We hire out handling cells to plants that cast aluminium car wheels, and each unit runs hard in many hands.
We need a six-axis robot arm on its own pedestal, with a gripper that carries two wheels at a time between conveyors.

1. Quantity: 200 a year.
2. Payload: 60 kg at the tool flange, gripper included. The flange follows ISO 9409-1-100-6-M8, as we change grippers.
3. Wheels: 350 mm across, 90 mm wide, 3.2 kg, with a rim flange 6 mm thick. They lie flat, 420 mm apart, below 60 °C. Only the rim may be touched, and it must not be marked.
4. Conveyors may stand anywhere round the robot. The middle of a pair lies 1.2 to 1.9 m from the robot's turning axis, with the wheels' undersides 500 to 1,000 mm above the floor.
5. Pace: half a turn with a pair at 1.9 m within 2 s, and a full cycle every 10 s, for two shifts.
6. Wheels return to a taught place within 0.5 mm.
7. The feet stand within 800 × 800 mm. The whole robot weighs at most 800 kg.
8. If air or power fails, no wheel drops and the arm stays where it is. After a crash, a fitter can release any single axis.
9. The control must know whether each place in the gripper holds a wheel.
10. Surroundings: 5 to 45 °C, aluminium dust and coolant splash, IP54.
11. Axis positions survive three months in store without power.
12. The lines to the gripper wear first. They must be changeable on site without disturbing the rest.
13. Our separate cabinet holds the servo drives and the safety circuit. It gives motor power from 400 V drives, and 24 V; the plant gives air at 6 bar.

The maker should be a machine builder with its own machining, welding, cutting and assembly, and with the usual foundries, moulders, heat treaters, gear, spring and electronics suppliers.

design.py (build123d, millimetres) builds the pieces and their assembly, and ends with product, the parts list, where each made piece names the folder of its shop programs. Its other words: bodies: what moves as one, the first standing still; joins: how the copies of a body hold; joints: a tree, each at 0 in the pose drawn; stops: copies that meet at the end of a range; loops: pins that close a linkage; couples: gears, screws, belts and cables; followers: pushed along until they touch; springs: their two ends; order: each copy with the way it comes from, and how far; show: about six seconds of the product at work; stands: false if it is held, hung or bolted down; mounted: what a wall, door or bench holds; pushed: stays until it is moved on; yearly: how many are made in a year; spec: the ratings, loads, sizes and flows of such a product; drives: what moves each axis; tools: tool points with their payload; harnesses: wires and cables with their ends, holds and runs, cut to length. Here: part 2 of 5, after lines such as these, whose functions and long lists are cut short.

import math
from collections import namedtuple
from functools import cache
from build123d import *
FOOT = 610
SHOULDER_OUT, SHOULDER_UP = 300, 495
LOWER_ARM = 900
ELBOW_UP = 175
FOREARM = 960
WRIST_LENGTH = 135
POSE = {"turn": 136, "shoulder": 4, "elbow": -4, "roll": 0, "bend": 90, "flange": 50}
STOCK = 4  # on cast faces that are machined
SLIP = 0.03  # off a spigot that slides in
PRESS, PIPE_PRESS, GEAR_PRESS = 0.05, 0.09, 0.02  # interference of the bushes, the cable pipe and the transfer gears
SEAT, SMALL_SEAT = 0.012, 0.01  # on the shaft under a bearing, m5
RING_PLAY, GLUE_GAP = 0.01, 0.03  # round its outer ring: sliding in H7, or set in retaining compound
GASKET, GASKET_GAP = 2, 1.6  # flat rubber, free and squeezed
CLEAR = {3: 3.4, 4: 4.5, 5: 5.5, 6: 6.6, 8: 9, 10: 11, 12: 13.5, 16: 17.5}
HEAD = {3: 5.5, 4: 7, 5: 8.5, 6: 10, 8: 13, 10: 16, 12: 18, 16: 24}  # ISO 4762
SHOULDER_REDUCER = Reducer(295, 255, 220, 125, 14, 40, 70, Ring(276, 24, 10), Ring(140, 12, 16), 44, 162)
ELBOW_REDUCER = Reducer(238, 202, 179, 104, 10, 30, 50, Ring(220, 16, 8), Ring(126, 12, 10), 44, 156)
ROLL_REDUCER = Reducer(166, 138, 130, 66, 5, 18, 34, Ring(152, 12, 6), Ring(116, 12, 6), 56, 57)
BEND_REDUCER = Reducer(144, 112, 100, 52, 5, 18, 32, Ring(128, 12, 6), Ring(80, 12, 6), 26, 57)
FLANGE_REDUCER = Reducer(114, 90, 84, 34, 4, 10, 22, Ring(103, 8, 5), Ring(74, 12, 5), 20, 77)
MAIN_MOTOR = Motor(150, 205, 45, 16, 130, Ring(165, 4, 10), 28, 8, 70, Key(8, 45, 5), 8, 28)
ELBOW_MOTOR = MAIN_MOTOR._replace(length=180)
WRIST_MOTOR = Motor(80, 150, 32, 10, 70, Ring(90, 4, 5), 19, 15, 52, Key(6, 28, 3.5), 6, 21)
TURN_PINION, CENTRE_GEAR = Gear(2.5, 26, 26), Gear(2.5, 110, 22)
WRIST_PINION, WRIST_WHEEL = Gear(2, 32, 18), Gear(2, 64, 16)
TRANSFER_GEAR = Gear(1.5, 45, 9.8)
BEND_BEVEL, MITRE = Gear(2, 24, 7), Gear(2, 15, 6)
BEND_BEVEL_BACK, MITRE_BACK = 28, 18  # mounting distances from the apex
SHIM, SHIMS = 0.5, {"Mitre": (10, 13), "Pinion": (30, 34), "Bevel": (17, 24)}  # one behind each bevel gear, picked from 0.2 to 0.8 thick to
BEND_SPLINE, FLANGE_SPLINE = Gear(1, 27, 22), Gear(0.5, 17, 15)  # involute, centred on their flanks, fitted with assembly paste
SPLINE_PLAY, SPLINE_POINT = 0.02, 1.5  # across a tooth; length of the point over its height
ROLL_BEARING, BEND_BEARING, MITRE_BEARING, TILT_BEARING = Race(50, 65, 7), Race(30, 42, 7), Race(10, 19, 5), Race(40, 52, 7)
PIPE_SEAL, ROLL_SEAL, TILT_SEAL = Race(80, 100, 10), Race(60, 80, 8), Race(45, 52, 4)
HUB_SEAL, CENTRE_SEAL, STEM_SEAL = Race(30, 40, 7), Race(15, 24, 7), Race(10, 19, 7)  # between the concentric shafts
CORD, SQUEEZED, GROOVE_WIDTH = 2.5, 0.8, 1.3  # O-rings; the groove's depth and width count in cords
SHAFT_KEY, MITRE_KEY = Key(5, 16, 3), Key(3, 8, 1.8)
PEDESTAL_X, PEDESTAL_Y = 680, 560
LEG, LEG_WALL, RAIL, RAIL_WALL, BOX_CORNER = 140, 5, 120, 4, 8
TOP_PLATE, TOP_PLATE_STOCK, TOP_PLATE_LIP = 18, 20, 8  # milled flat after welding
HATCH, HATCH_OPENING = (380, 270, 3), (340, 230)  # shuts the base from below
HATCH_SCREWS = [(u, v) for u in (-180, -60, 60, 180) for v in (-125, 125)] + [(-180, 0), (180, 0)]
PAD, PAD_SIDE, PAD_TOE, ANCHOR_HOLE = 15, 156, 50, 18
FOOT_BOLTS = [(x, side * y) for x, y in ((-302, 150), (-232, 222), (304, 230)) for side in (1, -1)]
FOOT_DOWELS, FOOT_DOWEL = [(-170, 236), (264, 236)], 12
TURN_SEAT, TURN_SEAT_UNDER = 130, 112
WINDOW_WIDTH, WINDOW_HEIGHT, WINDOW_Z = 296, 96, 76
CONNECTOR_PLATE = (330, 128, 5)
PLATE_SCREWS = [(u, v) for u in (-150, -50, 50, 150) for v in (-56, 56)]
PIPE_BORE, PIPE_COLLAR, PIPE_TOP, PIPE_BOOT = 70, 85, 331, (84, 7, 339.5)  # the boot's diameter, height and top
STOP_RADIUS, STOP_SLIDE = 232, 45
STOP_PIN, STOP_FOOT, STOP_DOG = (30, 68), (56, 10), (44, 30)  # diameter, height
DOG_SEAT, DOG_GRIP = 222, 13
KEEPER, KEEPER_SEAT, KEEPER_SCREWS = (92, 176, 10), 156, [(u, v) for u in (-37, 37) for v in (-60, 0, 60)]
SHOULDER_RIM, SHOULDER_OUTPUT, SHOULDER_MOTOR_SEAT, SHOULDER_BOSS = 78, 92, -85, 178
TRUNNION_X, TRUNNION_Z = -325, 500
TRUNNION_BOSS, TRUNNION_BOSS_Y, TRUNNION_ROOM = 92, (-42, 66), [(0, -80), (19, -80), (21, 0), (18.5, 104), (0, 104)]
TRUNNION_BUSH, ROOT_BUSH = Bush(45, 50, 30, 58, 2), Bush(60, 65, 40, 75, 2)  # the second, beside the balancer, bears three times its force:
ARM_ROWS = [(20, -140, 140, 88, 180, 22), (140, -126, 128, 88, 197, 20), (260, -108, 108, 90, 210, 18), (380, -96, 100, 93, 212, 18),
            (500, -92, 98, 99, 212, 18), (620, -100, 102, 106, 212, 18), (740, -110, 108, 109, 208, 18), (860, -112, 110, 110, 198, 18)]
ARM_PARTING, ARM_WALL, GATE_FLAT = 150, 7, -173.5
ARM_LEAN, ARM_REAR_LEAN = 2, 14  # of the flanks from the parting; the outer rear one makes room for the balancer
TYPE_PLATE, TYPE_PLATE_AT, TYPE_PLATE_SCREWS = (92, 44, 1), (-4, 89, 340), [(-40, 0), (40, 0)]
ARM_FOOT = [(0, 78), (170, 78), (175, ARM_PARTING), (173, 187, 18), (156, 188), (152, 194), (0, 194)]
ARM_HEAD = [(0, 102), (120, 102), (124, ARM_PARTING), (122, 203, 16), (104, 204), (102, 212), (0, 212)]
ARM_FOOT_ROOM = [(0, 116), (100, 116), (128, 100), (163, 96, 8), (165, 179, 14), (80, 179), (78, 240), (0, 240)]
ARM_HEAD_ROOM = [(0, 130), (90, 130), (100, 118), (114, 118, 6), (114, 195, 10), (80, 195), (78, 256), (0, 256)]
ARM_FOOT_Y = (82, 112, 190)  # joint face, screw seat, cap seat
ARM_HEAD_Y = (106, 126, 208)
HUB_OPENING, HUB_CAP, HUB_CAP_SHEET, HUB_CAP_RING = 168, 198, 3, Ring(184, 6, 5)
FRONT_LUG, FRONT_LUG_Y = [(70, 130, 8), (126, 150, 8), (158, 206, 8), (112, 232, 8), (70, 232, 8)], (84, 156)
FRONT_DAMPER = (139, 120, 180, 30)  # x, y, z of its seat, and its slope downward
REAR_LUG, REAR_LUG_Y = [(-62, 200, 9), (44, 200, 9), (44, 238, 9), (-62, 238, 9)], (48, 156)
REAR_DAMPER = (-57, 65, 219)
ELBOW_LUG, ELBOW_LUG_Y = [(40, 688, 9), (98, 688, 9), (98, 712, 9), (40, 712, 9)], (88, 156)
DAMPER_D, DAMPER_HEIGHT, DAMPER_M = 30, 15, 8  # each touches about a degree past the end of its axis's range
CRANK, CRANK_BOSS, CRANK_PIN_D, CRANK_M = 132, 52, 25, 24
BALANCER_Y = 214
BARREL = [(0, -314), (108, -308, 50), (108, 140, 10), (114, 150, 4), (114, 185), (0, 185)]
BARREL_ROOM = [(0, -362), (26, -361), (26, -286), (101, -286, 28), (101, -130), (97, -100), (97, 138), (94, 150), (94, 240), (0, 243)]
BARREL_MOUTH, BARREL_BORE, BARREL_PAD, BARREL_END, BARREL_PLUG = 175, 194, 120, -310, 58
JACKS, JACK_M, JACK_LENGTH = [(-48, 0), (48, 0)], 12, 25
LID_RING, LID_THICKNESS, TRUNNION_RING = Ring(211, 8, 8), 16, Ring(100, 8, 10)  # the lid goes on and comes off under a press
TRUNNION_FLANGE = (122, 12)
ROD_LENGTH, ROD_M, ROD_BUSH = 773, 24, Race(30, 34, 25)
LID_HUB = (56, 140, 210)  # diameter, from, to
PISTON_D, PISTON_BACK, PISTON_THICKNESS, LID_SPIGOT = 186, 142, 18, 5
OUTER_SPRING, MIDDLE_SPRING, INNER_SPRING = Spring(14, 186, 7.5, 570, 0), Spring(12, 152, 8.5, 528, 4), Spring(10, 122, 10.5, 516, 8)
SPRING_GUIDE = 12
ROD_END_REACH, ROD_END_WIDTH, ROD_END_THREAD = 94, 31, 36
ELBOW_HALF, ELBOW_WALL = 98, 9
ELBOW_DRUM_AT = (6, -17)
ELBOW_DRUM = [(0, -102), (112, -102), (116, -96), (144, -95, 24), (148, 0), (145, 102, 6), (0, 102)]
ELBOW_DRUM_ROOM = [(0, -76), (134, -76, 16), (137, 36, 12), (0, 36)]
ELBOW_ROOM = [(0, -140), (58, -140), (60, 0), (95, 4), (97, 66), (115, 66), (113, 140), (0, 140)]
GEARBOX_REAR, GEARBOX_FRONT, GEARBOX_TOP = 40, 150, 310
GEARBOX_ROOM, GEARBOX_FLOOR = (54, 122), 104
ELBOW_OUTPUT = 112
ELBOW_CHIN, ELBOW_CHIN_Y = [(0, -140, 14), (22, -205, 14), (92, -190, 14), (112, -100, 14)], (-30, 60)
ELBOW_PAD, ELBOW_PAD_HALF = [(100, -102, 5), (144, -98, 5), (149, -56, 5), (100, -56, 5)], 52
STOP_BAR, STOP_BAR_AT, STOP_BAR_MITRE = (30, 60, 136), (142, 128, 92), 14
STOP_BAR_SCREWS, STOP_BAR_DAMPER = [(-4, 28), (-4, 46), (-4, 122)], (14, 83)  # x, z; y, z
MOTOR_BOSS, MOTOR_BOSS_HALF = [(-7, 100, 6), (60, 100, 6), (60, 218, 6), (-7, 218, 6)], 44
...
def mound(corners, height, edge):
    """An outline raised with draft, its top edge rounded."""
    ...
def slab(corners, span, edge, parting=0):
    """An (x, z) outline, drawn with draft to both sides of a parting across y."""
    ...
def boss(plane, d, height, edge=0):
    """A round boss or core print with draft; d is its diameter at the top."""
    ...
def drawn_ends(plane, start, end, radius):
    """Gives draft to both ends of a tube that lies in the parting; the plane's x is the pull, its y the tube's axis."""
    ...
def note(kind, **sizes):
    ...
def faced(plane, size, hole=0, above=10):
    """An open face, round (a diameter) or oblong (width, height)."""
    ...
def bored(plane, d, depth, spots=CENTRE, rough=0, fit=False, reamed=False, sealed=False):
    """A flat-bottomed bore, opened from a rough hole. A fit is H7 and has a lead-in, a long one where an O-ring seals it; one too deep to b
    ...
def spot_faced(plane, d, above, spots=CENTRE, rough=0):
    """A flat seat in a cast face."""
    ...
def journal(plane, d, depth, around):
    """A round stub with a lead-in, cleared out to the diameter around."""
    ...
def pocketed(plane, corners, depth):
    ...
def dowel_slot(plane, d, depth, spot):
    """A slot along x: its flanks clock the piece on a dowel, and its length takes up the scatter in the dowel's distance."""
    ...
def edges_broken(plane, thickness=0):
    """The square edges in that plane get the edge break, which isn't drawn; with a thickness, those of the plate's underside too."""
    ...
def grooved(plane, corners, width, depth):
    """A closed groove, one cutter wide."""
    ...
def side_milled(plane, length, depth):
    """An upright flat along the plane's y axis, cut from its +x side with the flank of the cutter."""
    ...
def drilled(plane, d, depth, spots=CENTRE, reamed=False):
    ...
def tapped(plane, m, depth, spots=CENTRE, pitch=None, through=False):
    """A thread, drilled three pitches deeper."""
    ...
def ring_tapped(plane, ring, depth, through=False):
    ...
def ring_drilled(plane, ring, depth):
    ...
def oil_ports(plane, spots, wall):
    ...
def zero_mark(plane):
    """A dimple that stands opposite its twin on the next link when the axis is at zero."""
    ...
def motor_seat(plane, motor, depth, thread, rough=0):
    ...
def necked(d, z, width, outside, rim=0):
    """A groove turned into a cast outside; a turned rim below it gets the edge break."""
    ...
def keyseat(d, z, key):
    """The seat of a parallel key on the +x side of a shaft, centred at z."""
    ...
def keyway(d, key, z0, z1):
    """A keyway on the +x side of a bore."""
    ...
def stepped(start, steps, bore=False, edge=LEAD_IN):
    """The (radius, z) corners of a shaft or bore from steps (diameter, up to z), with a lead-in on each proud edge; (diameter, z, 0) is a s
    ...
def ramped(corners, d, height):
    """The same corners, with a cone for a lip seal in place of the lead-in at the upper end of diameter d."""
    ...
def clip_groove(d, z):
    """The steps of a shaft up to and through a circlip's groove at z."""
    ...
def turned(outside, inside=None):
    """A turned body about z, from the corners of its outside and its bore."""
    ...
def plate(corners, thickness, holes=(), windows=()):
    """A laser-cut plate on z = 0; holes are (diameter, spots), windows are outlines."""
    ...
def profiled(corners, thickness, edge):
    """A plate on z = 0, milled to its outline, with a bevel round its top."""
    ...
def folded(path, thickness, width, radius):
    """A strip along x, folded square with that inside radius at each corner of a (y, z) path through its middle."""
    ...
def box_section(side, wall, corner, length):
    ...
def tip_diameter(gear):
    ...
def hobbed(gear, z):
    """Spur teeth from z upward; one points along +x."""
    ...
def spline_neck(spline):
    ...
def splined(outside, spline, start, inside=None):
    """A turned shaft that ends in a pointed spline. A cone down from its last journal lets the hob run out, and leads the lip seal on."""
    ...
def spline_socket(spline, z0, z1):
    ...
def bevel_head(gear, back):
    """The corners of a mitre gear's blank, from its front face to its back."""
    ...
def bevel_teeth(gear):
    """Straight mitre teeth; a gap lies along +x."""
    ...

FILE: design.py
def arm_beam(wall):
    """The lower arm's box, lofted through its rows, or the room one wall inside it."""
    sections = []
    for z, rear, front, inner, outer, corner in ARM_ROWS:
        rear, front, inner, outer, corner = rear + wall, front - wall, inner + wall, outer - wall, corner - wall
        corners = [(rear, ARM_PARTING), (rear + ARM_LEAN, inner, corner), (front - ARM_LEAN, inner, corner),
                   (front, ARM_PARTING), (front - ARM_LEAN, outer, corner), (rear + ARM_REAR_LEAN, outer, corner)]
        sections.append(Plane.XY.offset(z) * outline(corners))
    with BuildPart() as beam:
        loft(sections)
    return beam.part


ARM_HUBS = facing("+Y"), facing("+Y", z=LOWER_ARM)
TYPE_PLATE_SEAT = facing("-Y", *TYPE_PLATE_AT)
DAMPER_SEATS = Plane(FRONT_DAMPER[:3], x_dir=(0, 1, 0), z_dir=Vector(1, 0, 0).rotate(Axis.Y, FRONT_DAMPER[3])), facing("-X", *REAR_DAMPER)


@cache
def lower_arm_skin():
    with BuildPart() as skin:
        add(arm_beam(0))
        add([spun(profile, axis) for profile, axis in zip((ARM_FOOT, ARM_HEAD), ARM_HUBS)])
        add([slab(corners, span, 4, ARM_PARTING) for corners, span in ((FRONT_LUG, FRONT_LUG_Y), (REAR_LUG, REAR_LUG_Y), (ELBOW_LUG, ELBOW_LUG_Y))])
        add(TYPE_PLATE_SEAT.offset(-6).location * mound(oblong(TYPE_PLATE[0] + 6, TYPE_PLATE[1] + 6, 6), 9, 0))
    return skin.part


@cache
def lower_arm_cores():
    with BuildPart() as core:
        add(arm_beam(ARM_WALL))
        add([boss(axis, d, 250) for axis, d in zip(ARM_HUBS, (290, 206))], mode=Mode.SUBTRACT)
        add([spun(profile, axis) for profile, axis in zip((ARM_FOOT_ROOM, ARM_HEAD_ROOM), ARM_HUBS)])
        add(facing("-Y", -CRANK - 20, 200).location * mound(oblong(CRANK_BOSS + 40, CRANK_BOSS, 24), 112, 6), mode=Mode.SUBTRACT)
    return [core.part]


def make_lower_arm():
    with BuildPart() as arm:
        add(lower_arm_skin())
        add(lower_arm_cores(), mode=Mode.SUBTRACT)
        for axis, (joint, screws, cap), reducer, output, d in zip(ARM_HUBS, (ARM_FOOT_Y, ARM_HEAD_Y), (SHOULDER_REDUCER, ELBOW_REDUCER), (SHOULDER_OUTPUT, ELBOW_OUTPUT), (346, 246)):
            inner = facing("-Y", 0, joint, axis.origin.Z)
            spot_faced(inner, d, STOCK + 1)
            bored(inner, reducer.out, output - joint, fit=True)
            ring_drilled(inner.offset(joint - output), reducer.out_ring, screws - output + STOCK + 1)
            spot_faced(axis.offset(cap), HUB_CAP + 10, 8, rough=154)
            bored(axis.offset(cap), HUB_OPENING, 16, rough=154)
            spot_faced(axis.offset(screws), HUB_OPENING - 1, STOCK + 1)
            ring_tapped(axis.offset(cap), HUB_CAP_RING, 14, through=True)
            for face in (inner, axis.offset(cap)):
                edges_broken(face)
        tapped(facing("+Y", *ARM_EARTH_AT), 5, 10)
        spot_faced(facing("+Y", -CRANK, ARM_FOOT_Y[2]), 44, STOCK + 1)
        tapped(facing("+Y", -CRANK, ARM_FOOT_Y[2]), CRANK_M, 34, pitch=2)
        side_milled(Plane((0, ARM_FOOT_Y[2], GATE_FLAT), x_dir=WAYS["-Z"], z_dir=WAYS["+Y"]), 60, 66)  # where the runner is cut off
        pocketed(TYPE_PLATE_SEAT.offset(STOCK), oblong(TYPE_PLATE[0] + 16, TYPE_PLATE[1] + 16, 11), STOCK)
        tapped(TYPE_PLATE_SEAT, 4, 12, TYPE_PLATE_SCREWS, through=True)
        zero_mark(facing("+X", ARM_FOOT[1][0] + 1, ARM_FOOT_Y[0] + 5))
        zero_mark(facing("+X", ARM_HEAD[1][0] + 1, ARM_HEAD_Y[0] + 4, LOWER_ARM))
        for seat, (top, _) in zip(DAMPER_SEATS, (FRONT_LUG_Y, REAR_LUG_Y)):
            side_milled(Plane((seat.origin.X, top, seat.origin.Z), x_dir=seat.z_dir, z_dir=WAYS["-Y"]), 50, seat.origin.Y - top + DAMPER_D / 2 + 1)
            tapped(seat, DAMPER_M, 14)
    return arm.part


@cache
def balancer_barrel_skin():
    with BuildPart() as skin:
        add(spun(BARREL))
        add(boss(facing("-Y", y=-60), TRUNNION_FLANGE[0] + 6, BARREL_PAD + STOCK - 60, 2))
        drawn_ends(Plane.YZ, BARREL_END - 20, BARREL_MOUTH + STOCK + 1, 130)
    return skin.part


def balancer_barrel_cores():
    return [spun(BARREL_ROOM)]


def make_balancer_barrel():
    mouth, pad, end = facing("+Z", z=BARREL_MOUTH), facing("-Y", y=-BARREL_PAD), facing("-Z", z=BARREL_END)
    with BuildPart() as barrel:
        add(balancer_barrel_skin())
        add(balancer_barrel_cores(), mode=Mode.SUBTRACT)
        faced(mouth, 232, hole=184, above=5)
        bored(mouth, BARREL_BORE, 28, rough=186, fit=True)
        ring_tapped(mouth, LID_RING, 16)
        faced(pad, TRUNNION_FLANGE[0] + 10, above=5)
        bored(pad, ROOT_BUSH.bore, 6, fit=True)
        ring_tapped(pad, TRUNNION_RING, 16)
        spot_faced(end, 2 * (JACKS[1][0] + JACK_M), STOCK, rough=50)
        bored(end, BARREL_PLUG, 5, rough=50, fit=True)
        tapped(end, JACK_M, JACK_LENGTH, JACKS, through=True)
    return barrel.part


def gearbox(rear, front, wall):
    """The wrist gearbox over the elbow: upright sides, round shoulders, and draft on its two ends."""
    half, floor, lean = (ELBOW_HALF + 1 - wall, GEARBOX_FLOOR, 3) if wall else (ELBOW_HALF + 3, -20, 3)
    with BuildPart() as box:
        extrude(facing("+X", rear - lean) * outline([(-half, floor, 12), (half, floor, 75 if wall else 12), (half, GEARBOX_TOP - wall - lean, 52 - wall),
                                                    (0, GEARBOX_TOP - wall), (-half, GEARBOX_TOP - wall - lean, 52 - wall)]), front - rear + 2 * lean)
        extrude(Plane.XY.offset(-30) * outline([(rear, -half - 1), (front, -half - 1), (front + lean, 0), (front, half + 1), (rear, half + 1), (rear - lean, 0)]), 400, mode=Mode.INTERSECT)
    return box.part


ELBOW_CLAMP_SEAT = facing("+Z", *ELBOW_CLAMP).rotated((0, 0, ELBOW_CLAMP_TURN))
ELBOW_DRUM_AXIS = facing("+Y", ELBOW_DRUM_AT[0], 0, ELBOW_DRUM_AT[1])


@cache
def elbow_housing_skin():
    with BuildPart() as skin:
        add(spun(ELBOW_DRUM, ELBOW_DRUM_AXIS))
        add(gearbox(GEARBOX_REAR - 2, GEARBOX_FRONT + 2, 0))
        add(slab(MOTOR_BOSS, (-MOTOR_BOSS_HALF, MOTOR_BOSS_HALF), 4))
        add(slab(ELBOW_CHIN, ELBOW_CHIN_Y, 10))
        add(slab(ELBOW_PAD, (-ELBOW_PAD_HALF, ELBOW_PAD_HALF), 3))
    return skin.part


@cache
def elbow_housing_cores():
    with BuildPart() as drum:
        add(spun(ELBOW_DRUM_ROOM, ELBOW_DRUM_AXIS))
        split(bisect_by=Plane.XY.offset(GEARBOX_FLOOR - ELBOW_WALL), keep=Keep.BOTTOM)
        add(spun(ELBOW_ROOM, facing("+Y")))
    with BuildPart() as gears:
        add(gearbox(GEARBOX_ROOM[0], GEARBOX_ROOM[1], ELBOW_WALL))
        add(spun([(0, 100), (64, 100), (64, 230), (0, 232)], facing("+X", z=ELBOW_UP)))
    return [drum.part, gears.part]


def make_elbow_housing():
    reducer = ELBOW_REDUCER
    rim, seat, motor = facing("+Y", y=ELBOW_HALF), facing("+Y", y=ELBOW_OUTPUT - reducer.seat), facing("-Y", y=-ELBOW_HALF)
    front, middle = facing("+X", GEARBOX_FRONT, 0, ELBOW_UP), facing("-X", FLANGE_MOTOR_SEAT, 0, ELBOW_UP)
    with BuildPart() as housing:
        add(elbow_housing_skin())
        add(elbow_housing_cores(), mode=Mode.SUBTRACT)
        faced(facing("+Y", 10, ELBOW_HALF, 56), (310, 470), above=5)
        bored(rim, reducer.od + 1, ELBOW_HALF - ELBOW_OUTPUT + reducer.seat, rough=190)
        bored(seat, reducer.body, reducer.length - reducer.seat + 1, rough=186, fit=True, sealed=True)
        ring_tapped(seat, reducer.case_ring, 18)
        tapped(facing("+Y", STOP_BAR_AT[0], ELBOW_HALF, STOP_BAR_AT[2]), 10, 23, flipped(STOP_BAR_SCREWS))
        zero_mark(facing("+Y", ARM_HEAD[1][0] + 6, ELBOW_HALF))
        faced(facing("-Y", 10, -ELBOW_HALF, 60), (310, 470), above=5)
        motor_seat(motor, ELBOW_MOTOR, 6, 26, rough=114)
        oil_ports(motor, ELBOW_PLUGS, 23)
        oil_ports(motor, GEARBOX_PLUGS, 10)
        faced(facing("+X", GEARBOX_FRONT, 0, 115), (210, 430), above=7)
        bored(front, GEAR_COVER_D, GEARBOX_FRONT - GEAR_COVER_X[1], rough=126, fit=True, sealed=True)
        bored(front, GEAR_OPENING, 30, rough=126)
        ring_tapped(front, FOREARM_RING, 17)
        pocketed(middle.offset(6), oblong(112, 100, 11, 0, -6), 6)
        motor_seat(middle, WRIST_MOTOR, 5, 12)
        bored(middle, 40, GEARBOX_ROOM[0] - FLANGE_MOTOR_SEAT)
        pocketed(facing("-X", GEARBOX_REAR - 6, 0, ELBOW_UP + WRIST_MOTOR_Z + 14), oblong(230, 110, 11), 6)
        for side in (1, -1):
            motor_seat(facing("-X", GEARBOX_REAR, side * WRIST_MOTOR_Y, ELBOW_UP + WRIST_MOTOR_Z), WRIST_MOTOR, GEARBOX_ROOM[0] - GEARBOX_REAR + 1, 15.5)
        side_milled(Plane((GEARBOX_FRONT, 0, ELBOW_CLAMP[2]), x_dir=WAYS["+Z"], z_dir=WAYS["+X"]), 150, 76)
        tapped(ELBOW_CLAMP_SEAT, 6, 12, CLAMP_SCREWS)
        for face in (rim, motor, front, middle, facing("-X", GEARBOX_REAR)):
            edges_broken(face)
    return housing.part


def forearm_skin():
    with BuildPart() as skin:
        add(spun(FOREARM_SKIN))
        drawn_ends(Plane.YZ, GEARBOX_FRONT - STOCK - 1, ROLL_SEAT + STOCK + 1, 100)
    return skin.part


def forearm_cores():
    return [spun(FOREARM_ROOM)]


def make_forearm():
    root, nose = facing("-Z", z=GEARBOX_FRONT), facing("+Z", z=ROLL_SEAT)
    with BuildPart() as tube:
        add(forearm_skin())
        add(forearm_cores(), mode=Mode.SUBTRACT)
        faced(root, 202, hole=132, above=6)
        journal(root, FOREARM_RIM, 22, 202)
        bored(root, GEAR_COVER_D, GEAR_COVER_X[2] - GEARBOX_FRONT, rough=134, fit=True)
        ring_drilled(root, FOREARM_RING, FOREARM_SCREW_SEAT - GEARBOX_FRONT + 1)
        faced(nose, 170, hole=126, above=6)
        bored(nose, ROLL_REDUCER.body, 30, rough=128, fit=True, sealed=True)
        ring_tapped(nose, ROLL_REDUCER.case_ring, 16)
        necked(FOREARM_RING.pcd - 15, FOREARM_SCREW_SEAT, 6, 200, FOREARM_RIM)
        for z, height in LINE_GUIDES:
            spot_faced(facing("+Y", 0, height, z), 34, 3)
            tapped(facing("+Y", 0, height, z), 4, 17, through=True)
        zero_mark(facing("-X", -FOREARM_SKIN[-2][0], 0, ROLL_SEAT - 5))
    return tube.part


def on_wrist_circle(angles):
    return [polar(ROLL_REDUCER.out_ring.pcd / 2, side * angle) for side in (1, -1) for angle in angles]


WRIST_SCREWS, WRIST_DOWEL_AT = on_wrist_circle(WRIST_SCREW_ANGLES), [(ROLL_REDUCER.out_ring.pcd / 2, 0)]


def wrist_tube_skin():
    with BuildPart() as skin:
        add(spun(WRIST_TUBE_SKIN))
        drawn_ends(Plane.YZ, ROLL_OUTPUT - 3 - STOCK, WRIST_JOINT + STOCK, 80)
    return skin.part


def wrist_tube_cores():
    return [spun(WRIST_TUBE_ROOM)]


def make_wrist_tube():
    root, nose = facing("-Z", z=ROLL_OUTPUT - 3), facing("+Z", z=WRIST_JOINT)
    with BuildPart() as tube:
        add(wrist_tube_skin())
        add(wrist_tube_cores(), mode=Mode.SUBTRACT)
        faced(root, 154, hole=56, above=6)
        bored(root, ROLL_REDUCER.out, 3, rough=58, fit=True)
        ring_drilled(root.offset(-3), ROLL_REDUCER.out_ring, 30)
        faced(nose, 148, hole=28, above=6)
        bored(nose, SHAFT_GUIDE, 18, rough=30, fit=True)
        bored(nose, CARTRIDGE_COLLAR, CARTRIDGE_LIP, rough=34, fit=True)
        tapped(nose, 8, 21, WRIST_SCREWS, through=True)
        drilled(nose, DRIVER_HOLE, 21, on_wrist_circle(DRIVER_ANGLES))
        drilled(nose, WRIST_DOWEL, 10, WRIST_DOWEL_AT, reamed=True)
        necked(WRIST_TUBE_NECK, WRIST_TUBE_SEAT, 6, 152)
        zero_mark(facing("-X", -WRIST_TUBE_SKIN[1][0], 0, ROLL_OUTPUT + 2))
    return tube.part


@cache
def wrist_housing_skin():
    with BuildPart() as head:
        add(spun(WRIST_HEAD, facing("+Y")))
        drawn_ends(Plane.ZY, TILT_JOURNAL_END - STOCK, BEND_OUTPUT - BEND_REDUCER.seat + STOCK, 80)
    with BuildPart() as skin:
        loft([facing("+X", x) * Face(Wire([Edge.make_ellipse(wide + 0.01, high)])) for x, wide, high in NECK_ROWS])
        add(spun(WRIST_COLLAR, facing("+X")))
        add(head.part)
        drawn_ends(Plane.ZX, WRIST_JOINT - FOREARM - STOCK, 100, 80)
    return skin.part


@cache
def wrist_housing_cores():
    with BuildPart() as core:
        add(spun([(0, -215), (22, -214), (22, 0), (0, 0)], facing("+X")))
        add(spun([(0, -24), (30, -23), (30, 35), (51, 36), (51, 100), (0, 102)], facing("+Y")))
    return [core.part]


def make_wrist_housing():
    reducer = BEND_REDUCER
    root, seat, stub = facing("-X", WRIST_JOINT - FOREARM), facing("+Y", y=BEND_OUTPUT - reducer.seat), facing("-Y", y=TILT_JOURNAL_END)
    with BuildPart() as housing:
        add(wrist_housing_skin())
        add(wrist_housing_cores(), mode=Mode.SUBTRACT)
        faced(seat, 148, hole=98, above=6)
        bored(seat, reducer.body, reducer.length - reducer.seat + 0.5, rough=58, fit=True, sealed=True)
        ring_tapped(seat, reducer.case_ring, 13)
        bored(seat, BEVEL_ROOM, seat.origin.Y - BEVEL_FLOOR, rough=0)
        bored(facing("+Y", y=BEVEL_FLOOR), MITRE_BEARING.od + RING_PLAY, MITRE_BEARING.width, fit=True)
        faced(stub, 55, above=5)
        journal(stub, TILT_BEARING.bore + SEAT, TILT_BEARING.width, 86)
        journal(stub.offset(-TILT_BEARING.width), TILT_SEAL.bore, HEAD_SIDE - TILT_JOURNAL_END - TILT_BEARING.width, 86)
        drilled(stub, 16, BEVEL_FLOOR - TILT_JOURNAL_END)
        bored(stub, MITRE_BEARING.od + RING_PLAY, MITRE_BEARING.width, fit=True)
        faced(root, 148, hole=40, above=6)
        bored(root, CARTRIDGE_COLLAR, CARTRIDGE_LIP, rough=42, fit=True)
        bored(root.offset(-CARTRIDGE_LIP), CARTRIDGE_D, 140, rough=42, fit=True, sealed=True)
        drilled(root, CLEAR[8], 20, WRIST_SCREWS)
        drilled(root, WRIST_DOWEL, 10, WRIST_DOWEL_AT, reamed=True)
        spot_faced(facing("+X", WRIST_SCREW_SEAT), 16, 7, WRIST_SCREWS)
        spot_faced(facing("+Z", *CUFF_CLIP), 36, 3)
        tapped(facing("+Z", *CUFF_CLIP), 4, 8)
        spot_faced(facing("+Z", *NECK_RELIEF), 30, 4)
        tapped(facing("+Z", *HEAD_PLUG_AT), WRIST_PLUG_M, WRIST_PLUG_M, pitch=WRIST_PLUG_PITCH, through=True)
        zero_mark(facing("-Y", NECK_ROWS[3][0], -NECK_ROWS[3][1] - 0.5))
        for face in (seat, root):
            edges_broken(face)
    return housing.part


@cache
def tilt_body_skin():
    parting = SHIELD_Y[0] - STOCK
    with BuildPart() as skin:
        add(facing("+Y", y=parting).location * mound(flipped(SHIELD), SHIELD_Y[1] - parting, 6))
        add(facing("+Y", y=SHIELD_Y[1] - 8).location * mound(flipped(TILT_BLOCK), CHEEK_Y[0] + STOCK - SHIELD_Y[1] + 8, 0))
        extrude(facing("+X", -30) * outline([(MITRE_ROOM_END + 1, -40), (MITRE_ROOM_END + 1, -78.5), (90, -80.5), (90, -40)]), 60, mode=Mode.SUBTRACT)
    return skin.part

def make_tilt_body():
    reducer = FLANGE_REDUCER
    side, floor, end = facing("-Y", y=SHIELD_Y[0]), facing("-Y", y=TILT_JOURNAL_END), facing("+Y", y=CHEEK_Y[0])
    seat, lower = facing("-Z", z=reducer.seat - FLANGE_OUTPUT), [(0, -TRANSFER_DROP)]
    with BuildPart() as body:
        add(tilt_body_skin())
        faced(facing("-Y", 0, SHIELD_Y[0], -17), (160, 200), above=6)
        pocketed(side, oblong(TRANSFER_POCKET, TRANSFER_POCKET + TRANSFER_DROP, TRANSFER_POCKET / 2, 0, -TRANSFER_DROP / 2), TILT_JOURNAL_END - SHIELD_Y[0])
        bored(floor, TILT_SEAL.bore + 3, SHIELD_Y[1] - TILT_JOURNAL_END + 1)
        bored(floor, TILT_BEARING.od + RING_PLAY, TILT_SEAL_SEAT - TILT_JOURNAL_END, rough=TILT_SEAL.bore, fit=True)
        drilled(floor, 16, BEVEL_FLOOR - TILT_JOURNAL_END, lower)
        bored(floor, MITRE_BEARING.od + RING_PLAY, MITRE_BEARING.width, lower, fit=True)
        tapped(side, 4, 10, COVER_SCREWS)
        faced(facing("+Y", 0, CHEEK_Y[0], -92), (126, 34), above=STOCK + 1)
        bored(end, MITRE_ROOM, CHEEK_Y[0] - BEVEL_FLOOR, flipped(lower))
        bored(facing("+Y", y=BEVEL_FLOOR), MITRE_BEARING.od + RING_PLAY, MITRE_BEARING.width, flipped(lower), reamed=True)
        tapped(end, 6, 13, flipped(CHEEK_SCREWS))
        drilled(end, CHEEK_DOWEL, 12, flipped(CHEEK_DOWELS), reamed=True)
        pocketed(seat.offset(15), oblong(160, 156, 11, 0, -20), 15)
        bored(seat, reducer.body, reducer.length - reducer.seat + 0.5, fit=True, sealed=True)
        bored(seat, MITRE_ROOM - 1, -seat.origin.Z - TRANSFER_DROP)
        ring_tapped(seat, reducer.case_ring, 10)
        zero_mark(facing("+Z", 0, SHIELD_Y[1] - 8, SHIELD[2][1] - 0.5))
        zero_mark(facing("+X", TILT_BLOCK[1][0] - 1, 0, seat.origin.Z + 4))
    return body.part


# ---------------------------------------------------------------- Pedestal

LEG_X, LEG_Y, LEG_LENGTH = (PEDESTAL_X - LEG) / 2, (PEDESTAL_Y - LEG) / 2, FOOT - TOP_PLATE - PAD


def make_leg():
    with BuildPart() as leg:
        box_section(LEG, LEG_WALL, BOX_CORNER, LEG_LENGTH)
        drilled(facing("+Y", y=LEG / 2), 6, LEG_WALL + 1)  # weld vent
    return leg.part


def pedestal_rail(length):
    with BuildPart() as rail:
        box_section(RAIL, RAIL_WALL, BOX_CORNER, length)
        drilled(facing("-Y", y=-RAIL / 2), 6, RAIL_WALL + 1)  # weld vent
    return rail.part


def make_long_rail():
    return pedestal_rail(PEDESTAL_X - 2 * LEG)


def make_short_rail():
    return pedestal_rail(PEDESTAL_Y - 2 * LEG)


def make_top_plate():
    top, size = facing("+Z", z=TOP_PLATE), (PEDESTAL_X + 2 * TOP_PLATE_LIP, PEDESTAL_Y + 2 * TOP_PLATE_LIP)
    with BuildPart() as top_plate:
        plate(oblong(*size, 16), TOP_PLATE_STOCK, windows=[oblong(*HATCH_OPENING, 20)])
        faced(top, size, above=TOP_PLATE_STOCK - TOP_PLATE)
        tapped(top, 16, TOP_PLATE, FOOT_BOLTS, through=True)
        tapped(top, 5, TOP_PLATE, HATCH_SCREWS, through=True)
        drilled(top, FOOT_DOWEL, TOP_PLATE + 1, FOOT_DOWELS, reamed=True)
        edges_broken(top, TOP_PLATE)
    return top_plate.part


def make_hatch():
    with BuildPart() as hatch:
        plate(oblong(*HATCH[:2], 8), HATCH[2], [(CLEAR[5], HATCH_SCREWS)])
    return hatch.part


def gasket(cover, opening, screws):
    with BuildPart() as frame:
        plate(oblong(*cover[:2], 8), GASKET, [(CLEAR[5], screws)], [opening])
    return frame.part


def make_hatch_gasket():
    return gasket(HATCH, oblong(*HATCH_OPENING, 20), HATCH_SCREWS)


def make_plate_gasket():
    return gasket(CONNECTOR_PLATE, oblong(WINDOW_WIDTH, WINDOW_HEIGHT, 10), PLATE_SCREWS)


def make_floor_pad():
    with BuildPart() as pad:
        plate(oblong(PAD_SIDE, PAD_SIDE + PAD_TOE, 10, 0, PAD_TOE / 2), PAD, [(ANCHOR_HOLE, [(0, (PAD_SIDE + PAD_TOE) / 2 - 4)])])
    return pad.part


# ---------------------------------------------------------------- Stops

STOP_BAR_SEATS = (Plane((0, STOP_BAR_DAMPER[0], 0), x_dir=(0, 1, 0), z_dir=Vector(0, 0, -1).rotate(Axis.Y, STOP_BAR_MITRE)), facing("-X", -STOP_BAR[0] / 2, *STOP_BAR_DAMPER))


def make_stop_pin():
    with BuildPart() as pin:
        turned(stepped(0, [STOP_FOOT, STOP_PIN], edge=1))
    return pin.part


def make_stop_keeper():
    slot = STOP_PIN[0] + 2
    with BuildPart() as keeper:
        plate(oblong(*KEEPER[:2], 10), KEEPER[2], [(CLEAR[8], KEEPER_SCREWS)], [oblong(slot, slot + 2 * STOP_SLIDE, slot / 2)])
    return keeper.part


def make_stop_dog():
    d, height = STOP_DOG
    with BuildPart() as dog:
        turned(stepped(0, [(d - 4 * SLIP, height)]), stepped(0, [(CLEAR[16], DOG_GRIP), (HEAD[16] + 2, height)], bore=True))
    return dog.part


def make_stop_bar():
    with BuildPart() as bar:
        extrude(Plane.XY.offset(STOP_BAR[2]) * outline(oblong(*STOP_BAR[:2], 0)), -STOP_BAR[2] - 10)
        split(bisect_by=STOP_BAR_SEATS[0], keep=Keep.BOTTOM)
        drilled(facing("-Y", y=-STOP_BAR[1] / 2), CLEAR[10], STOP_BAR[1] + 1, STOP_BAR_SCREWS)
        for seat in STOP_BAR_SEATS:
            tapped(seat, DAMPER_M, 12)
    return bar.part


# ---------------------------------------------------------------- Sheet metal, cable pipe and boards


def board_holes(board, middle=0):
    return [(middle + a * (board[1] / 2 - BOARD_MARGIN), b * (BOARD_HEIGHT / 2 - BOARD_MARGIN)) for a in (-1, 1) for b in (-1, 1)]


def moved(spots, u, v=0):
    return [(a + u, b + v) for a, b in spots]


BOARD_POSTS = board_holes(MEASURE_BOARD, MEASURE_BOARD[0]) + board_holes(BRAKE_BOARD, BRAKE_BOARD[0])


def make_connector_plate():
    holes = [(CLEAR[5], PLATE_SCREWS + moved(BASE_BRACKET_SCREWS, *BASE_BRACKET_AT)), (BUTTON_D + 0.2, moved(BUTTONS, BRAKE_BOARD[0])),
             *[(d + 0.2, [(u, v)]) for u, v, d in (SIGNAL_SOCKET, TOOL_SOCKET, AIR_INLET, BATTERY_HOLE)]]
    width, height, thickness = CONNECTOR_PLATE
    with BuildPart() as cover:
        plate(oblong(width, height, 8), thickness, holes, [oblong(*POWER_CUTOUT, 3, *POWER_SOCKET)])  # cut-out of a size 16B heavy-duty socket
        tapped(facing("+Z", z=thickness), 4, thickness, moved(POWER_SCREWS, *POWER_SOCKET) + moved(GUARD_SCREWS, BRAKE_BOARD[0]) + moved(BATTERY_SCREWS, *BATTERY_AT), through=True)
        tapped(facing("+Z", z=thickness), 5, thickness, [PLATE_EARTH_AT], through=True)
        tapped(facing("+Z", z=thickness), 3, thickness, BOARD_POSTS, through=True)
        for side in (facing("+Z", z=thickness), facing("-Z")):
            edges_broken(side)
    return cover.part


def make_button_guard():
    """The buttons lie sunk in it, so that a knock releases no brake."""
    width, height, thickness = GUARD
    with BuildPart() as guard:
        plate(oblong(width, height, 8), thickness)
        for d, spots in ((GUARD_HOLE, BUTTONS), (CLEAR[4], GUARD_SCREWS)):
            drilled(facing("+Z", z=thickness), d, thickness + 1, spots)
    return guard.part


BASE_CLAMP_SEAT = facing("+Z", *BASE_CLAMP_AT).rotated((0, 0, BASE_CLAMP_TURN))


def make_base_bracket():
    """Its tray lies under z = 0, its tab against y = 0."""
    width, reach, tab, t = BASE_BRACKET.values()
    with BuildPart() as bracket:
        folded([(-reach, -t / 2), (-t / 2, -t / 2), (-t / 2, tab)], t, width, t)
        tapped(facing("-Y", y=-t), 5, t, BASE_BRACKET_SCREWS, through=True)
        tapped(BASE_CLAMP_SEAT, 6, t, CLAMP_SCREWS, through=True)
        tapped(facing("+Z", *EARTH_BAR_AT), 4, t, EARTH_BAR_SCREWS, through=True)
    return bracket.part


def make_frame_bracket():
    seat, low, step, high, half = FRAME_BRACKET.values()
    t, face = BRACKET_SHEET, CLAMP[2] / 2
    with BuildPart() as bracket:
        folded([(seat + t / 2, low), (seat + t / 2, step), (face + t / 2, step), (face + t / 2, high)], t, 2 * half, t)
        drilled(facing("-Y", y=seat), CLEAR[6], t, FRAME_BRACKET_SCREWS)
        drilled(facing("-Y", 0, face, AXIS_CLAMP_Z), CLEAR[6], t, CLAMP_SCREWS)
    return bracket.part


def make_hub_cap():
    """One of two halves, which close round the laid harness."""
    outside, hole, seam = HUB_CAP / 2, GLAND_HOLE / 2 + 0.3, 0.2
    half = [(hole, hole + seam, hole), (hole, seam), (outside, seam), (outside, outside + seam, outside)]
    with BuildPart() as cap:
        plate(half + [(-u, *rest) for u, *rest in half[::-1]], HUB_CAP_SHEET, [(CLEAR[HUB_CAP_RING.m], circle_of(HUB_CAP_RING)[:HUB_CAP_RING.count // 2])])
    return cap.part


def make_type_plate():
    with BuildPart() as label:
        plate(oblong(*TYPE_PLATE[:2], 3), TYPE_PLATE[2], [(CLEAR[4], TYPE_PLATE_SCREWS)])
    return label.part


def make_cable_pipe():
    d, start = PIPE_SEAL.bore, TURN_SEAT_UNDER - 6
    with BuildPart() as pipe:
        turned(ramped(stepped(start, [(PIPE_COLLAR, TURN_SEAT_UNDER), (d + PIPE_PRESS, TURN_SEAT), (d - SLIP, PIPE_TOP)]), d - SLIP, 2.25),
               stepped(start, [(PIPE_BORE, PIPE_TOP)], bore=True, edge=1.5))
    return pipe.part


def circuit_board(size):
    with BuildPart() as board:
        Box(size[1], BOARD_HEIGHT, BOARD, align=UP)
        with Locations(*board_holes(size)):
            Hole(1.6)
    return board.part


def make_measurement_board():
    return circuit_board(MEASURE_BOARD)


def make_brake_board():
    return circuit_board(BRAKE_BOARD)


# ---------------------------------------------------------------- Balancer

SPRINGS = {"Outer spring": OUTER_SPRING, "Middle spring": MIDDLE_SPRING, "Inner spring": INNER_SPRING}
OUTER_SPIGOT, MIDDLE_SPIGOT, INNER_SPIGOT = (spring.od - 2 * spring.wire - 2 for spring in SPRINGS.values())
CRANK_AT = Vector(SHOULDER_OUT - TRUNNION_X, 0, SHOULDER_UP - TRUNNION_Z) + Vector(-CRANK, 0, 0).rotate(Axis.Y, POSE["shoulder"])  # from the trunnion
SPRING_FROM, SPRING_TO = CRANK_AT.length - ROD_LENGTH + PISTON_THICKNESS, BARREL_MOUTH - LID_SPIGOT
TRUNNION_ROOT = BALANCER_Y - BARREL_PAD
TRUNNION_END = TRUNNION_ROOT - TRUNNION_BOSS_Y[0] + TRUNNION_BUSH.thickness + 0.2
EYE_FROM = BALANCER_Y - ROD_END_WIDTH / 2 - ARM_FOOT_Y[2]


def make_balancer_lid():
    hub, inner, outer = LID_HUB
    top = BARREL_MOUTH + LID_THICKNESS
    with BuildPart() as lid:
        turned(stepped(inner, [(hub, SPRING_TO - SPRING_GUIDE), (INNER_SPIGOT, SPRING_TO - INNER_SPRING.step), (MIDDLE_SPIGOT, SPRING_TO - MIDDLE_SPRING.step),
                               (OUTER_SPIGOT, SPRING_TO), (BARREL_BORE - 2 * SLIP, BARREL_MOUTH), (LID_RING.pcd + 17, top), (hub, outer)]),
               stepped(inner, [(ROD_BUSH.od, outer)], bore=True))
        ring_drilled(facing("+Z", z=top), LID_RING, LID_THICKNESS + 1)
    return lid.part


def make_balancer_piston():
    seats = [(PISTON_D, 0), (OUTER_SPIGOT, MIDDLE_SPRING.step), (MIDDLE_SPIGOT, INNER_SPRING.step), (INNER_SPIGOT, SPRING_GUIDE)]
    with BuildPart() as piston:
        turned([(PISTON_BACK / 2, 0), *stepped(PISTON_THICKNESS - 5, [(d, PISTON_THICKNESS + rise) for d, rise in seats])],
               stepped(0, [(ROD_M + 0.5, PISTON_THICKNESS + SPRING_GUIDE)], bore=True))
    return piston.part


def make_balancer_rod():
    shoulder, neck = PISTON_THICKNESS + SPRING_GUIDE - ROD_LENGTH, -ROD_END_REACH
    with BuildPart() as rod:
        turned(stepped(-ROD_LENGTH - 26, [(ROD_M, shoulder - 5), (ROD_M - 3, shoulder, 0), (ROD_BUSH.bore, neck), (ROD_M - 3, neck + 5, 0), (ROD_M, neck + ROD_END_THREAD)], edge=1.2))
        note("thread", m=ROD_M, pitch=2, start=-ROD_LENGTH - 26, end=shoulder - 5)
        note("thread", m=ROD_M, pitch=2, start=neck + ROD_END_THREAD, end=neck + 5)
    return rod.part


def coil_spring(spring):
    with BuildPart() as coil:
        Cylinder(spring.od / 2, SPRING_TO - SPRING_FROM - 2 * spring.step, align=UP)
        Hole(spring.od / 2 - spring.wire)
    return coil.part


def make_outer_spring():
    return coil_spring(OUTER_SPRING)


def make_middle_spring():
    return coil_spring(MIDDLE_SPRING)


def make_inner_spring():
    return coil_spring(INNER_SPRING)


def make_trunnion():
    flange, thickness = TRUNNION_FLANGE
    shoulder, step = TRUNNION_ROOT - TRUNNION_BOSS_Y[1] - ROOT_BUSH.thickness, TRUNNION_ROOT - TRUNNION_BOSS_Y[0] - TRUNNION_BUSH.length - 4
    with BuildPart() as pin:
        turned(stepped(-5, [(ROOT_BUSH.bore - SLIP, 0), (flange, thickness), (ROOT_BUSH.flange - 2, shoulder), (ROOT_BUSH.bore - 2 * SLIP, step), (TRUNNION_BUSH.bore - 2 * SLIP, TRUNNION_END)], edge=1))
        ring_drilled(facing("-Z"), TRUNNION_RING, thickness + 1)
        tapped(facing("+Z", z=TRUNNION_END), 12, 22)
    return pin.part


def make_trunnion_cap():
    with BuildPart() as cap:
        turned(stepped(0, [(TRUNNION_BUSH.flange, 8)], edge=1.5), stepped(0, [(CLEAR[12], 8)], bore=True))
    return cap.part


def make_crank_pin():
    with BuildPart() as pin:
        turned(stepped(-30, [(CRANK_M, -5), (CRANK_M - 3, 0, 0), (40, EYE_FROM - 2), (30, EYE_FROM), *clip_groove(CRANK_PIN_D, EYE_FROM + ROD_END_WIDTH), (CRANK_PIN_D, EYE_FROM + ROD_END_WIDTH + 5)]))
        note("thread", m=CRANK_M, pitch=2, start=-30, end=-5)
        for side in (1, -1):  # spanner flats, 36 across
            pocketed(facing("+Z", z=EYE_FROM), oblong(12, 36, 5.5, side * 24), EYE_FROM + 0.5)
    return pin.part


# ---------------------------------------------------------------- Gears and shafts


def pinion_length(motor):
    return motor.tip - motor.shoulder + (3 if motor.shaft > 20 else 1)


def motor_pinion(gear, motor):
    length = pinion_length(motor)
    with BuildPart() as pinion:
        turned(stepped(0, [(motor.shaft + 16, length - gear.width), (tip_diameter(gear), length)]), stepped(0, [(motor.shaft, length)], bore=True))
        keyway(motor.shaft, motor.key, 0, length)
        hobbed(gear, length - gear.width)
    return pinion.part


def make_turn_pinion():
    return motor_pinion(TURN_PINION, MAIN_MOTOR)


def make_wrist_pinion():
    return motor_pinion(WRIST_PINION, WRIST_MOTOR)


def make_gear_cover():
    rear, flange, front = GEAR_COVER_X
    first, second = ROLL_BEARINGS
    with BuildPart() as cover:
        turned(stepped(rear, [(GEAR_COVER_HUB, flange), (GEAR_COVER_D - SLIP, GEAR_COVER_RING - GROOVE_WIDTH * CORD / 2),
                              (GEAR_COVER_D - 2 * SQUEEZED * CORD, GEAR_COVER_RING + GROOVE_WIDTH * CORD / 2, 0), (GEAR_COVER_D - SLIP, front)]),
               stepped(rear, [(ROLL_SEAL.od, rear + ROLL_SEAL.width), (ROLL_BEARING.od + RING_PLAY, first + ROLL_BEARING.width), (ROLL_BEARING.od - 4, second), (ROLL_BEARING.od + RING_PLAY, front)], bore=True))
    return cover.part


HUB_SEAL_AT = ROLL_WHEEL_AT + 2 * BEND_BEARING.width


def make_roll_wheel():
    d, start = ROLL_BEARING.bore + SEAT, ROLL_SHAFT[3]
    outside = stepped(ROLL_WHEEL_AT, [(tip_diameter(WRIST_WHEEL), ROLL_WHEEL_AT + WRIST_WHEEL.width), (ROLL_SEAL.bore, ROLL_BEARINGS[0] - 1), (ROLL_BEARING.bore + 4, ROLL_BEARINGS[0]),
                                      *clip_groove(d, ROLL_BEARINGS[1] + ROLL_BEARING.width), (d, start), (ROLL_SHAFT[2] - SLIP, start + SOCKET - 1)])
    with BuildPart() as wheel:
        turned(ramped(outside, ROLL_SEAL.bore, 2),
               stepped(ROLL_WHEEL_AT, [(BEND_BEARING.od + GLUE_GAP, HUB_SEAL_AT), (HUB_SEAL.od, HUB_SEAL_AT + HUB_SEAL.width), (ROLL_BORE, start + SOCKET - 1)], bore=True))
        keyseat(ROLL_SHAFT[2], start + SOCKET / 2 - 1, SHAFT_KEY)
        hobbed(WRIST_WHEEL, ROLL_WHEEL_AT)
    return wheel.part


def make_bend_wheel():
    d, start = BEND_BEARING.bore, BEND_SHAFT[2]
    with BuildPart() as wheel:
        splined(stepped(BEND_WHEEL_AT, [(tip_diameter(WRIST_WHEEL), BEND_WHEEL_AT + WRIST_WHEEL.width), (d + 3, ROLL_WHEEL_AT), (d + SEAT, BEND_JOURNAL_END)]), BEND_SPLINE, start,
                stepped(BEND_WHEEL_AT, [(CENTRE_SEAL.od, BEND_WHEEL_AT + CENTRE_SEAL.width), (CENTRE_SEAL.bore + 2, start + BEND_SPLINE.width)], bore=True))
        hobbed(WRIST_WHEEL, BEND_WHEEL_AT)
    return wheel.part


COUPLING_FROM = FLANGE_MOTOR_SEAT + WRIST_MOTOR.shoulder
SET_SCREW_AT = COUPLING_FROM + pinion_length(WRIST_MOTOR) / 2


def make_coupling():
    motor = WRIST_MOTOR
    with BuildPart() as coupling:
        splined(stepped(COUPLING_FROM, [(COUPLING_D, BEND_WHEEL_AT - 1), (CENTRE_SEAL.bore, COUPLING_TRACK_END)]), FLANGE_SPLINE, FLANGE_SHAFT[2])
        bored(facing("-Z", z=COUPLING_FROM), motor.shaft, pinion_length(motor), fit=True)
        pocketed(facing("+X", COUPLING_D / 2, 0, COUPLING_FROM + 14), oblong(motor.key.width, 40, motor.key.width / 2), 8)
        tapped(facing("-X", -COUPLING_D / 2, 0, SET_SCREW_AT), SET_SCREW_M, 7, through=True)
    return coupling.part


def splined_tube(sizes, spline):
    """A floating tube with a splined socket at each end."""
    outside, bore, start, end = sizes
    start, end, depth = start + END_FLOAT, end - END_FLOAT, spline.width - SPLINE_POINT * (bore / 2 - spline_neck(spline))
    with BuildPart() as shaft:
        turned(stepped(start, [(outside, end)]), stepped(start, [(bore, end)], bore=True, edge=1.3))
        spline_socket(spline, start, start + depth)
        spline_socket(spline, end - depth, end)
    return shaft.part


def make_roll_shaft():
    """A floating tube with a bored socket and a key slot at each end."""
    outside, bore, spigot, start, end = ROLL_SHAFT
    start, end, key = start + END_FLOAT, end - END_FLOAT, SHAFT_KEY
    with BuildPart() as shaft:
        turned(stepped(start, [(outside, end)]), stepped(start, [(spigot, start + SOCKET), (bore, end - SOCKET), (spigot, end)], bore=True))
        for z, way in ((start, 1), (end, -1)):
            pocketed(facing("+X", outside / 2, 0, z + way * key.length / 2), oblong(key.width, key.length + 6, key.width / 2), (outside - spigot) / 2 + 1)
    return shaft.part


def make_bend_shaft():
    return splined_tube(BEND_SHAFT, BEND_SPLINE)


def make_flange_shaft():
    return splined_tube(FLANGE_SHAFT, FLANGE_SPLINE)


def make_bevel_cartridge():
    (first, second), race, joint, half = BEND_BEARINGS, BEND_BEARING, FOREARM - WRIST_JOINT, GROOVE_WIDTH * CORD / 2
    with BuildPart() as sleeve:
        turned(stepped(first, [(CARTRIDGE_D - SLIP, CARTRIDGE_RING - half), (CARTRIDGE_D - 2 * SQUEEZED * CORD, CARTRIDGE_RING + half, 0),
                               (CARTRIDGE_D - SLIP, joint - CARTRIDGE_LIP), (CARTRIDGE_COLLAR - SLIP, joint + CARTRIDGE_LIP)]),
               stepped(first, [(race.od + RING_PLAY, first + race.width), (race.od - 4, CARTRIDGE_SEAL_AT), (HUB_SEAL.od, second),
                               (race.od + RING_PLAY, second + race.width + 1), (race.od + 2, joint + CARTRIDGE_LIP)], bore=True, edge=0.3))
        pocketed(facing("-X", -CARTRIDGE_D / 2, 0, second + race.width + 10), oblong(28, 20, 5), 10)  # window for the circlip's pliers
    return sleeve.part


BEND_PINION_END = FOREARM - BEND_SHAFT[3] + BEND_SPLINE.width


def make_bend_pinion():
    d, race, head = BEND_BEARING.bore, MITRE_BEARING, bevel_head(BEND_BEVEL, BEND_BEVEL_BACK)
    outside = stepped(BEND_BEVEL_BACK, [(d + 3, BEND_BEARINGS[0] - SHIM, 0), *clip_groove(d + SEAT, BEND_BEARINGS[1] + BEND_BEARING.width + SHIM), (d + SEAT, PINION_JOURNAL_END)])
    inside = stepped(21, [(race.od + RING_PLAY, MITRE_BEARINGS[0] + race.width), (race.od - 3, STEM_BEARING), (race.od + RING_PLAY, BEND_PINION_END)], bore=True)
    with BuildPart() as pinion:
        splined(head + outside, BEND_SPLINE, FOREARM - BEND_SHAFT[3], [(head[0][0] - 0.5, head[0][1]), (16.5, 21), *inside])
        bevel_teeth(BEND_BEVEL)
    return pinion.part


def input_bevel(gear, back, shoulder, d, length, key):
    """A mitre gear whose keyed stem is pressed into a reducer's input."""
    head = bevel_head(gear, back)
    with BuildPart() as bevel:
        turned(head + stepped(back, [(d + 6, shoulder - SHIM, 0), (d + 2 * SEAT, shoulder + length)]))
        if gear is BEND_BEVEL:  # room for the smaller pair inside it
            bored(facing("-Z", z=head[0][1]), 32, 2)
        keyseat(d, shoulder + length / 2, key)
        bevel_teeth(gear)
    return bevel.part


BEND_STEM = (BEND_OUTPUT - BEND_REDUCER.length, 17, 24)  # shoulder, diameter, length
FLANGE_STEM = (FLANGE_OUTPUT - FLANGE_REDUCER.length - TRANSFER_DROP, 10, 18)


def make_bend_bevel():
    return input_bevel(BEND_BEVEL, BEND_BEVEL_BACK, *BEND_STEM, SHAFT_KEY)


def make_flange_mitre():
    return input_bevel(MITRE, MITRE_BACK, *FLANGE_STEM, MITRE_KEY)


MITRE_SEAT = MITRE_CLIPS[0] + 1.1  # where a transfer gear begins, behind the first circlip


def make_long_mitre_pinion():
    d = MITRE_BEARING.bore
    stem = stepped(MITRE_BACK, [(d + 3, MITRE_BEARINGS[0] - SHIM, 0), *clip_groove(d + SMALL_SEAT, STEM_BEARING + MITRE_BEARING.width + SHIM), (d, STEM_TRACK_END)])
    with BuildPart() as pinion:
        splined(bevel_head(MITRE, MITRE_BACK) + stem, FLANGE_SPLINE, FOREARM - FLANGE_SHAFT[3])
        bevel_teeth(MITRE)
    return pinion.part


def make_mitre_pinion():
    d = MITRE_BEARING.bore
    with BuildPart() as pinion:
        turned(bevel_head(MITRE, MITRE_BACK) + stepped(MITRE_BACK, [(d + 3, MITRE_BEARINGS[0] - SHIM, 0), *clip_groove(d + SMALL_SEAT, MITRE_CLIPS[0]), *clip_groove(d, MITRE_CLIPS[1]), (d, MITRE_END)]))
        keyseat(d, MITRE_SEAT + 5, MITRE_KEY)
        bevel_teeth(MITRE)
    return pinion.part


def make_transfer_gear():
    gear = TRANSFER_GEAR
    with BuildPart() as wheel:
        turned(stepped(0, [(tip_diameter(gear), gear.width)]), stepped(0, [(MITRE_BEARING.bore - GEAR_PRESS, gear.width)], bore=True, edge=0.3))
        keyway(MITRE_BEARING.bore, MITRE_KEY, 0, gear.width)
        hobbed(gear, 0)
    return wheel.part


# ---------------------------------------------------------------- Wrist plates and tool flange

COVER_SEAT, CHEEK_SEAT, FLANGE_SCREW_SEAT = 2, 9.5, 6  # where the sunk screw heads bear
COVER_GROOVE = oblong(TRANSFER_POCKET + 8, TRANSFER_POCKET + 8 + TRANSFER_DROP, TRANSFER_POCKET / 2 + 4, 0, TRANSFER_DROP / 2)
FLANGE_DOWEL_AT = [(FLANGE_RING.pcd / 2, 0)]


def make_wrist_cover():
    top = facing("+Z", z=WRIST_COVER)
    with BuildPart() as cover:
        profiled(SHIELD, WRIST_COVER, 3)
        drilled(top, CLEAR[4], WRIST_COVER + 1, COVER_SCREWS)
        bored(top, 8, WRIST_COVER - COVER_SEAT, COVER_SCREWS)
        tapped(top, WRIST_PLUG_M, WRIST_COVER, COVER_PLUGS, WRIST_PLUG_PITCH, through=True)
        grooved(facing("-Z"), COVER_GROOVE, 3, SQUEEZED * CORD)
    return cover.part


def make_tilt_cheek():
    thickness, ring = CHEEK_Y[1] - CHEEK_Y[0], BEND_REDUCER.out_ring
    top, screws = facing("+Z", z=thickness), circle_of(ring) + flipped(CHEEK_SCREWS)
    with BuildPart() as cheek:
        profiled(flipped(CHEEK), thickness, 2)
        bored(facing("-Z"), BEND_REDUCER.out, BEND_OUTPUT - CHEEK_Y[0], fit=True)
        drilled(top, CLEAR[ring.m], thickness + 1, screws)
        bored(top, 11, thickness - CHEEK_SEAT, screws)
        drilled(top, CHEEK_DOWEL, thickness + 2, flipped(CHEEK_DOWELS)[:1], reamed=True)
        dowel_slot(top, CHEEK_DOWEL, thickness + 0.5, flipped(CHEEK_DOWELS)[1])
        tapped(top, 4, 8, [CHEEK_CLIP])
    return cheek.part


def make_tool_flange():
    """ISO 9409-1-100-6-M8; its face is z = 0."""
    back, ring, face = WRIST_LENGTH - FLANGE_OUTPUT, FLANGE_REDUCER.out_ring, facing("-Z")
    with BuildPart() as flange:
        turned(stepped(0, [(FLANGE_D, back + 3)], edge=1), stepped(0, [(FLANGE_PILOT, 6), (40, back), (FLANGE_REDUCER.out, back + 3)], bore=True, edge=0.3))
        ring_drilled(face, ring, back + 1)
        bored(face, 9, FLANGE_SCREW_SEAT, circle_of(ring))
        ring_tapped(face, FLANGE_RING, back + 3, through=True)
        drilled(face, FLANGE_DOWEL, 10, FLANGE_DOWEL_AT, reamed=True)
        zero_mark(facing("+X", FLANGE_D / 2, 0, back - 1))
    return flange.part


# ---------------------------------------------------------------- Gripper

CROSS_BOLTS = [(a * CROSS_BOLT_X, b * STATION_Y + c * BEAM_Y) for a in (1, -1) for b in (1, -1) for c in (1, -1)]
END_BOLTS = [(a * END_BOLT_X, b * BEAM_Y) for a in (1, -1) for b in (1, -1)]
BEAM_BOLTS = END_BOLTS + [(a * CROSS_BOLT_X, b * BEAM_Y) for a in (1, -1) for b in (1, -1)]
ANGLE_AT = CYLINDER_AT - ANGLE_WALL


def make_adapter():
    low = -ADAPTER_HEIGHT
    with BuildPart() as adapter:
        turned([(ADAPTER_FOOT / 2 - 1, low), (ADAPTER_FOOT / 2, low + 1), (ADAPTER_FOOT / 2, low + 40), (ADAPTER_TOP / 2, 0), *stepped(0, [(FLANGE_PILOT - SLIP, 1, 0), (FLANGE_PILOT - SLIP, 5)])],
               stepped(low, [(ADAPTER_ROOM, -ADAPTER_ROOF), (40, 5)], bore=True))
        ring_drilled(facing("+Z"), FLANGE_RING, ADAPTER_ROOF + 1)
        dowel_slot(facing("+Z"), FLANGE_DOWEL, ADAPTER_ROOF + 0.5, *FLANGE_DOWEL_AT)
        ring_tapped(facing("-Z", z=low), ADAPTER_RING, 18)
        drilled(facing("-Z", z=low), FLANGE_DOWEL, 10, ADAPTER_DOWELS, reamed=True)
    return adapter.part


def make_cross_plate():
    length, width, thickness = CROSS_PLATE
    top = facing("+Z", z=thickness)
    with BuildPart() as cross:
        plate(oblong(length, width, 10), thickness, [(ADAPTER_ROOM, CENTRE)], [oblong(12, 24, 5, *TIE_SLOT)])
        tapped(top, 4, thickness, [DECK_CLIP], through=True)
        drilled(top, CLEAR[8], thickness + 1, circle_of(ADAPTER_RING) + CROSS_BOLTS)
        drilled(top, FLANGE_DOWEL, 10, ADAPTER_DOWELS[:1], reamed=True)
        dowel_slot(top, FLANGE_DOWEL, 10, ADAPTER_DOWELS[1])
        tapped(top, 5, thickness, moved(JUNCTION_SCREWS, *JUNCTION_BOX_AT) + moved(VALVE_SCREWS, *VALVE_AT), through=True)
        edges_broken(top, thickness)
    return cross.part


def make_gripper_beam():
    with BuildPart() as beam:
        box_section(BEAM_SIDE, BEAM_WALL, 0, STATION_PLATE[0])
        for d, depth in ((BEAM_SLEEVE + 0.5, BEAM_WALL + 1), (CLEAR[8], BEAM_SIDE + 1)):
            drilled(facing("+Y", y=BEAM_SIDE / 2), d, depth, [(0, x) for x, y in BEAM_BOLTS if y > 0])
    return beam.part

def make_beam_sleeve():
    with BuildPart() as spacer:
        turned(stepped(0, [(BEAM_SLEEVE, BEAM_SIDE - BEAM_WALL)]), stepped(0, [(CLEAR[8], BEAM_SIDE - BEAM_WALL)], bore=True, edge=0.3))
    return spacer.part


def make_station_plate():
    length, width, thickness = STATION_PLATE
    top = facing("+Z", z=thickness)
    small = moved(RAIL_SCREWS, RAIL_AT) + moved(ANGLE_SCREWS, ANGLE_AT) + [(x, -BEAM_Y) for x in STALK_SCREWS]
    with BuildPart() as station:
        plate(oblong(length, width, 6), thickness, windows=[oblong(80, 100, 12, x) for x in (-268, 268)])
        drilled(top, CLEAR[8], thickness + 1)
        tapped(top, 4, thickness, [(-x, -y) for x, y in moved(JAW_SWITCH_SCREWS, *JAW_SWITCH_AT)], through=True)
        tapped(top, 8, thickness, BEAM_BOLTS, through=True)
        tapped(top, 5, thickness, [(side * x, y) for x, y in small for side in (1, -1)], through=True)
        edges_broken(top, thickness)
    return station.part


def make_jaw_shoe():
    (start, end, width), top = SHOE, facing("+Z", z=JAW_PLATE)
    fork = [(end, -width / 2, 2), (end, -NUT_NOTCH[1] / 2), (end - NUT_NOTCH[0], -NUT_NOTCH[1] / 2, 3)]
    with BuildPart() as shoe:
        plate([(start, -width / 2, 4), *fork, *flipped(fork)[::-1], (SHOE_EAR[0], width / 2, 4), (*SHOE_EAR, 4), (start, SHOE_EAR[1], 4)], JAW_PLATE)
        drilled(top, CLEAR[5], JAW_PLATE + 1, moved(CARRIAGE_SCREWS, CARRIAGE_AT))
        tapped(top, LINK_PIN_M, JAW_PLATE, [LINK_EYE], through=True)
    return shoe.part


LINK_SPAN = Vector(LINK_EYE) - Vector(polar(ROCKER_ARM, ROCKER_TURN))
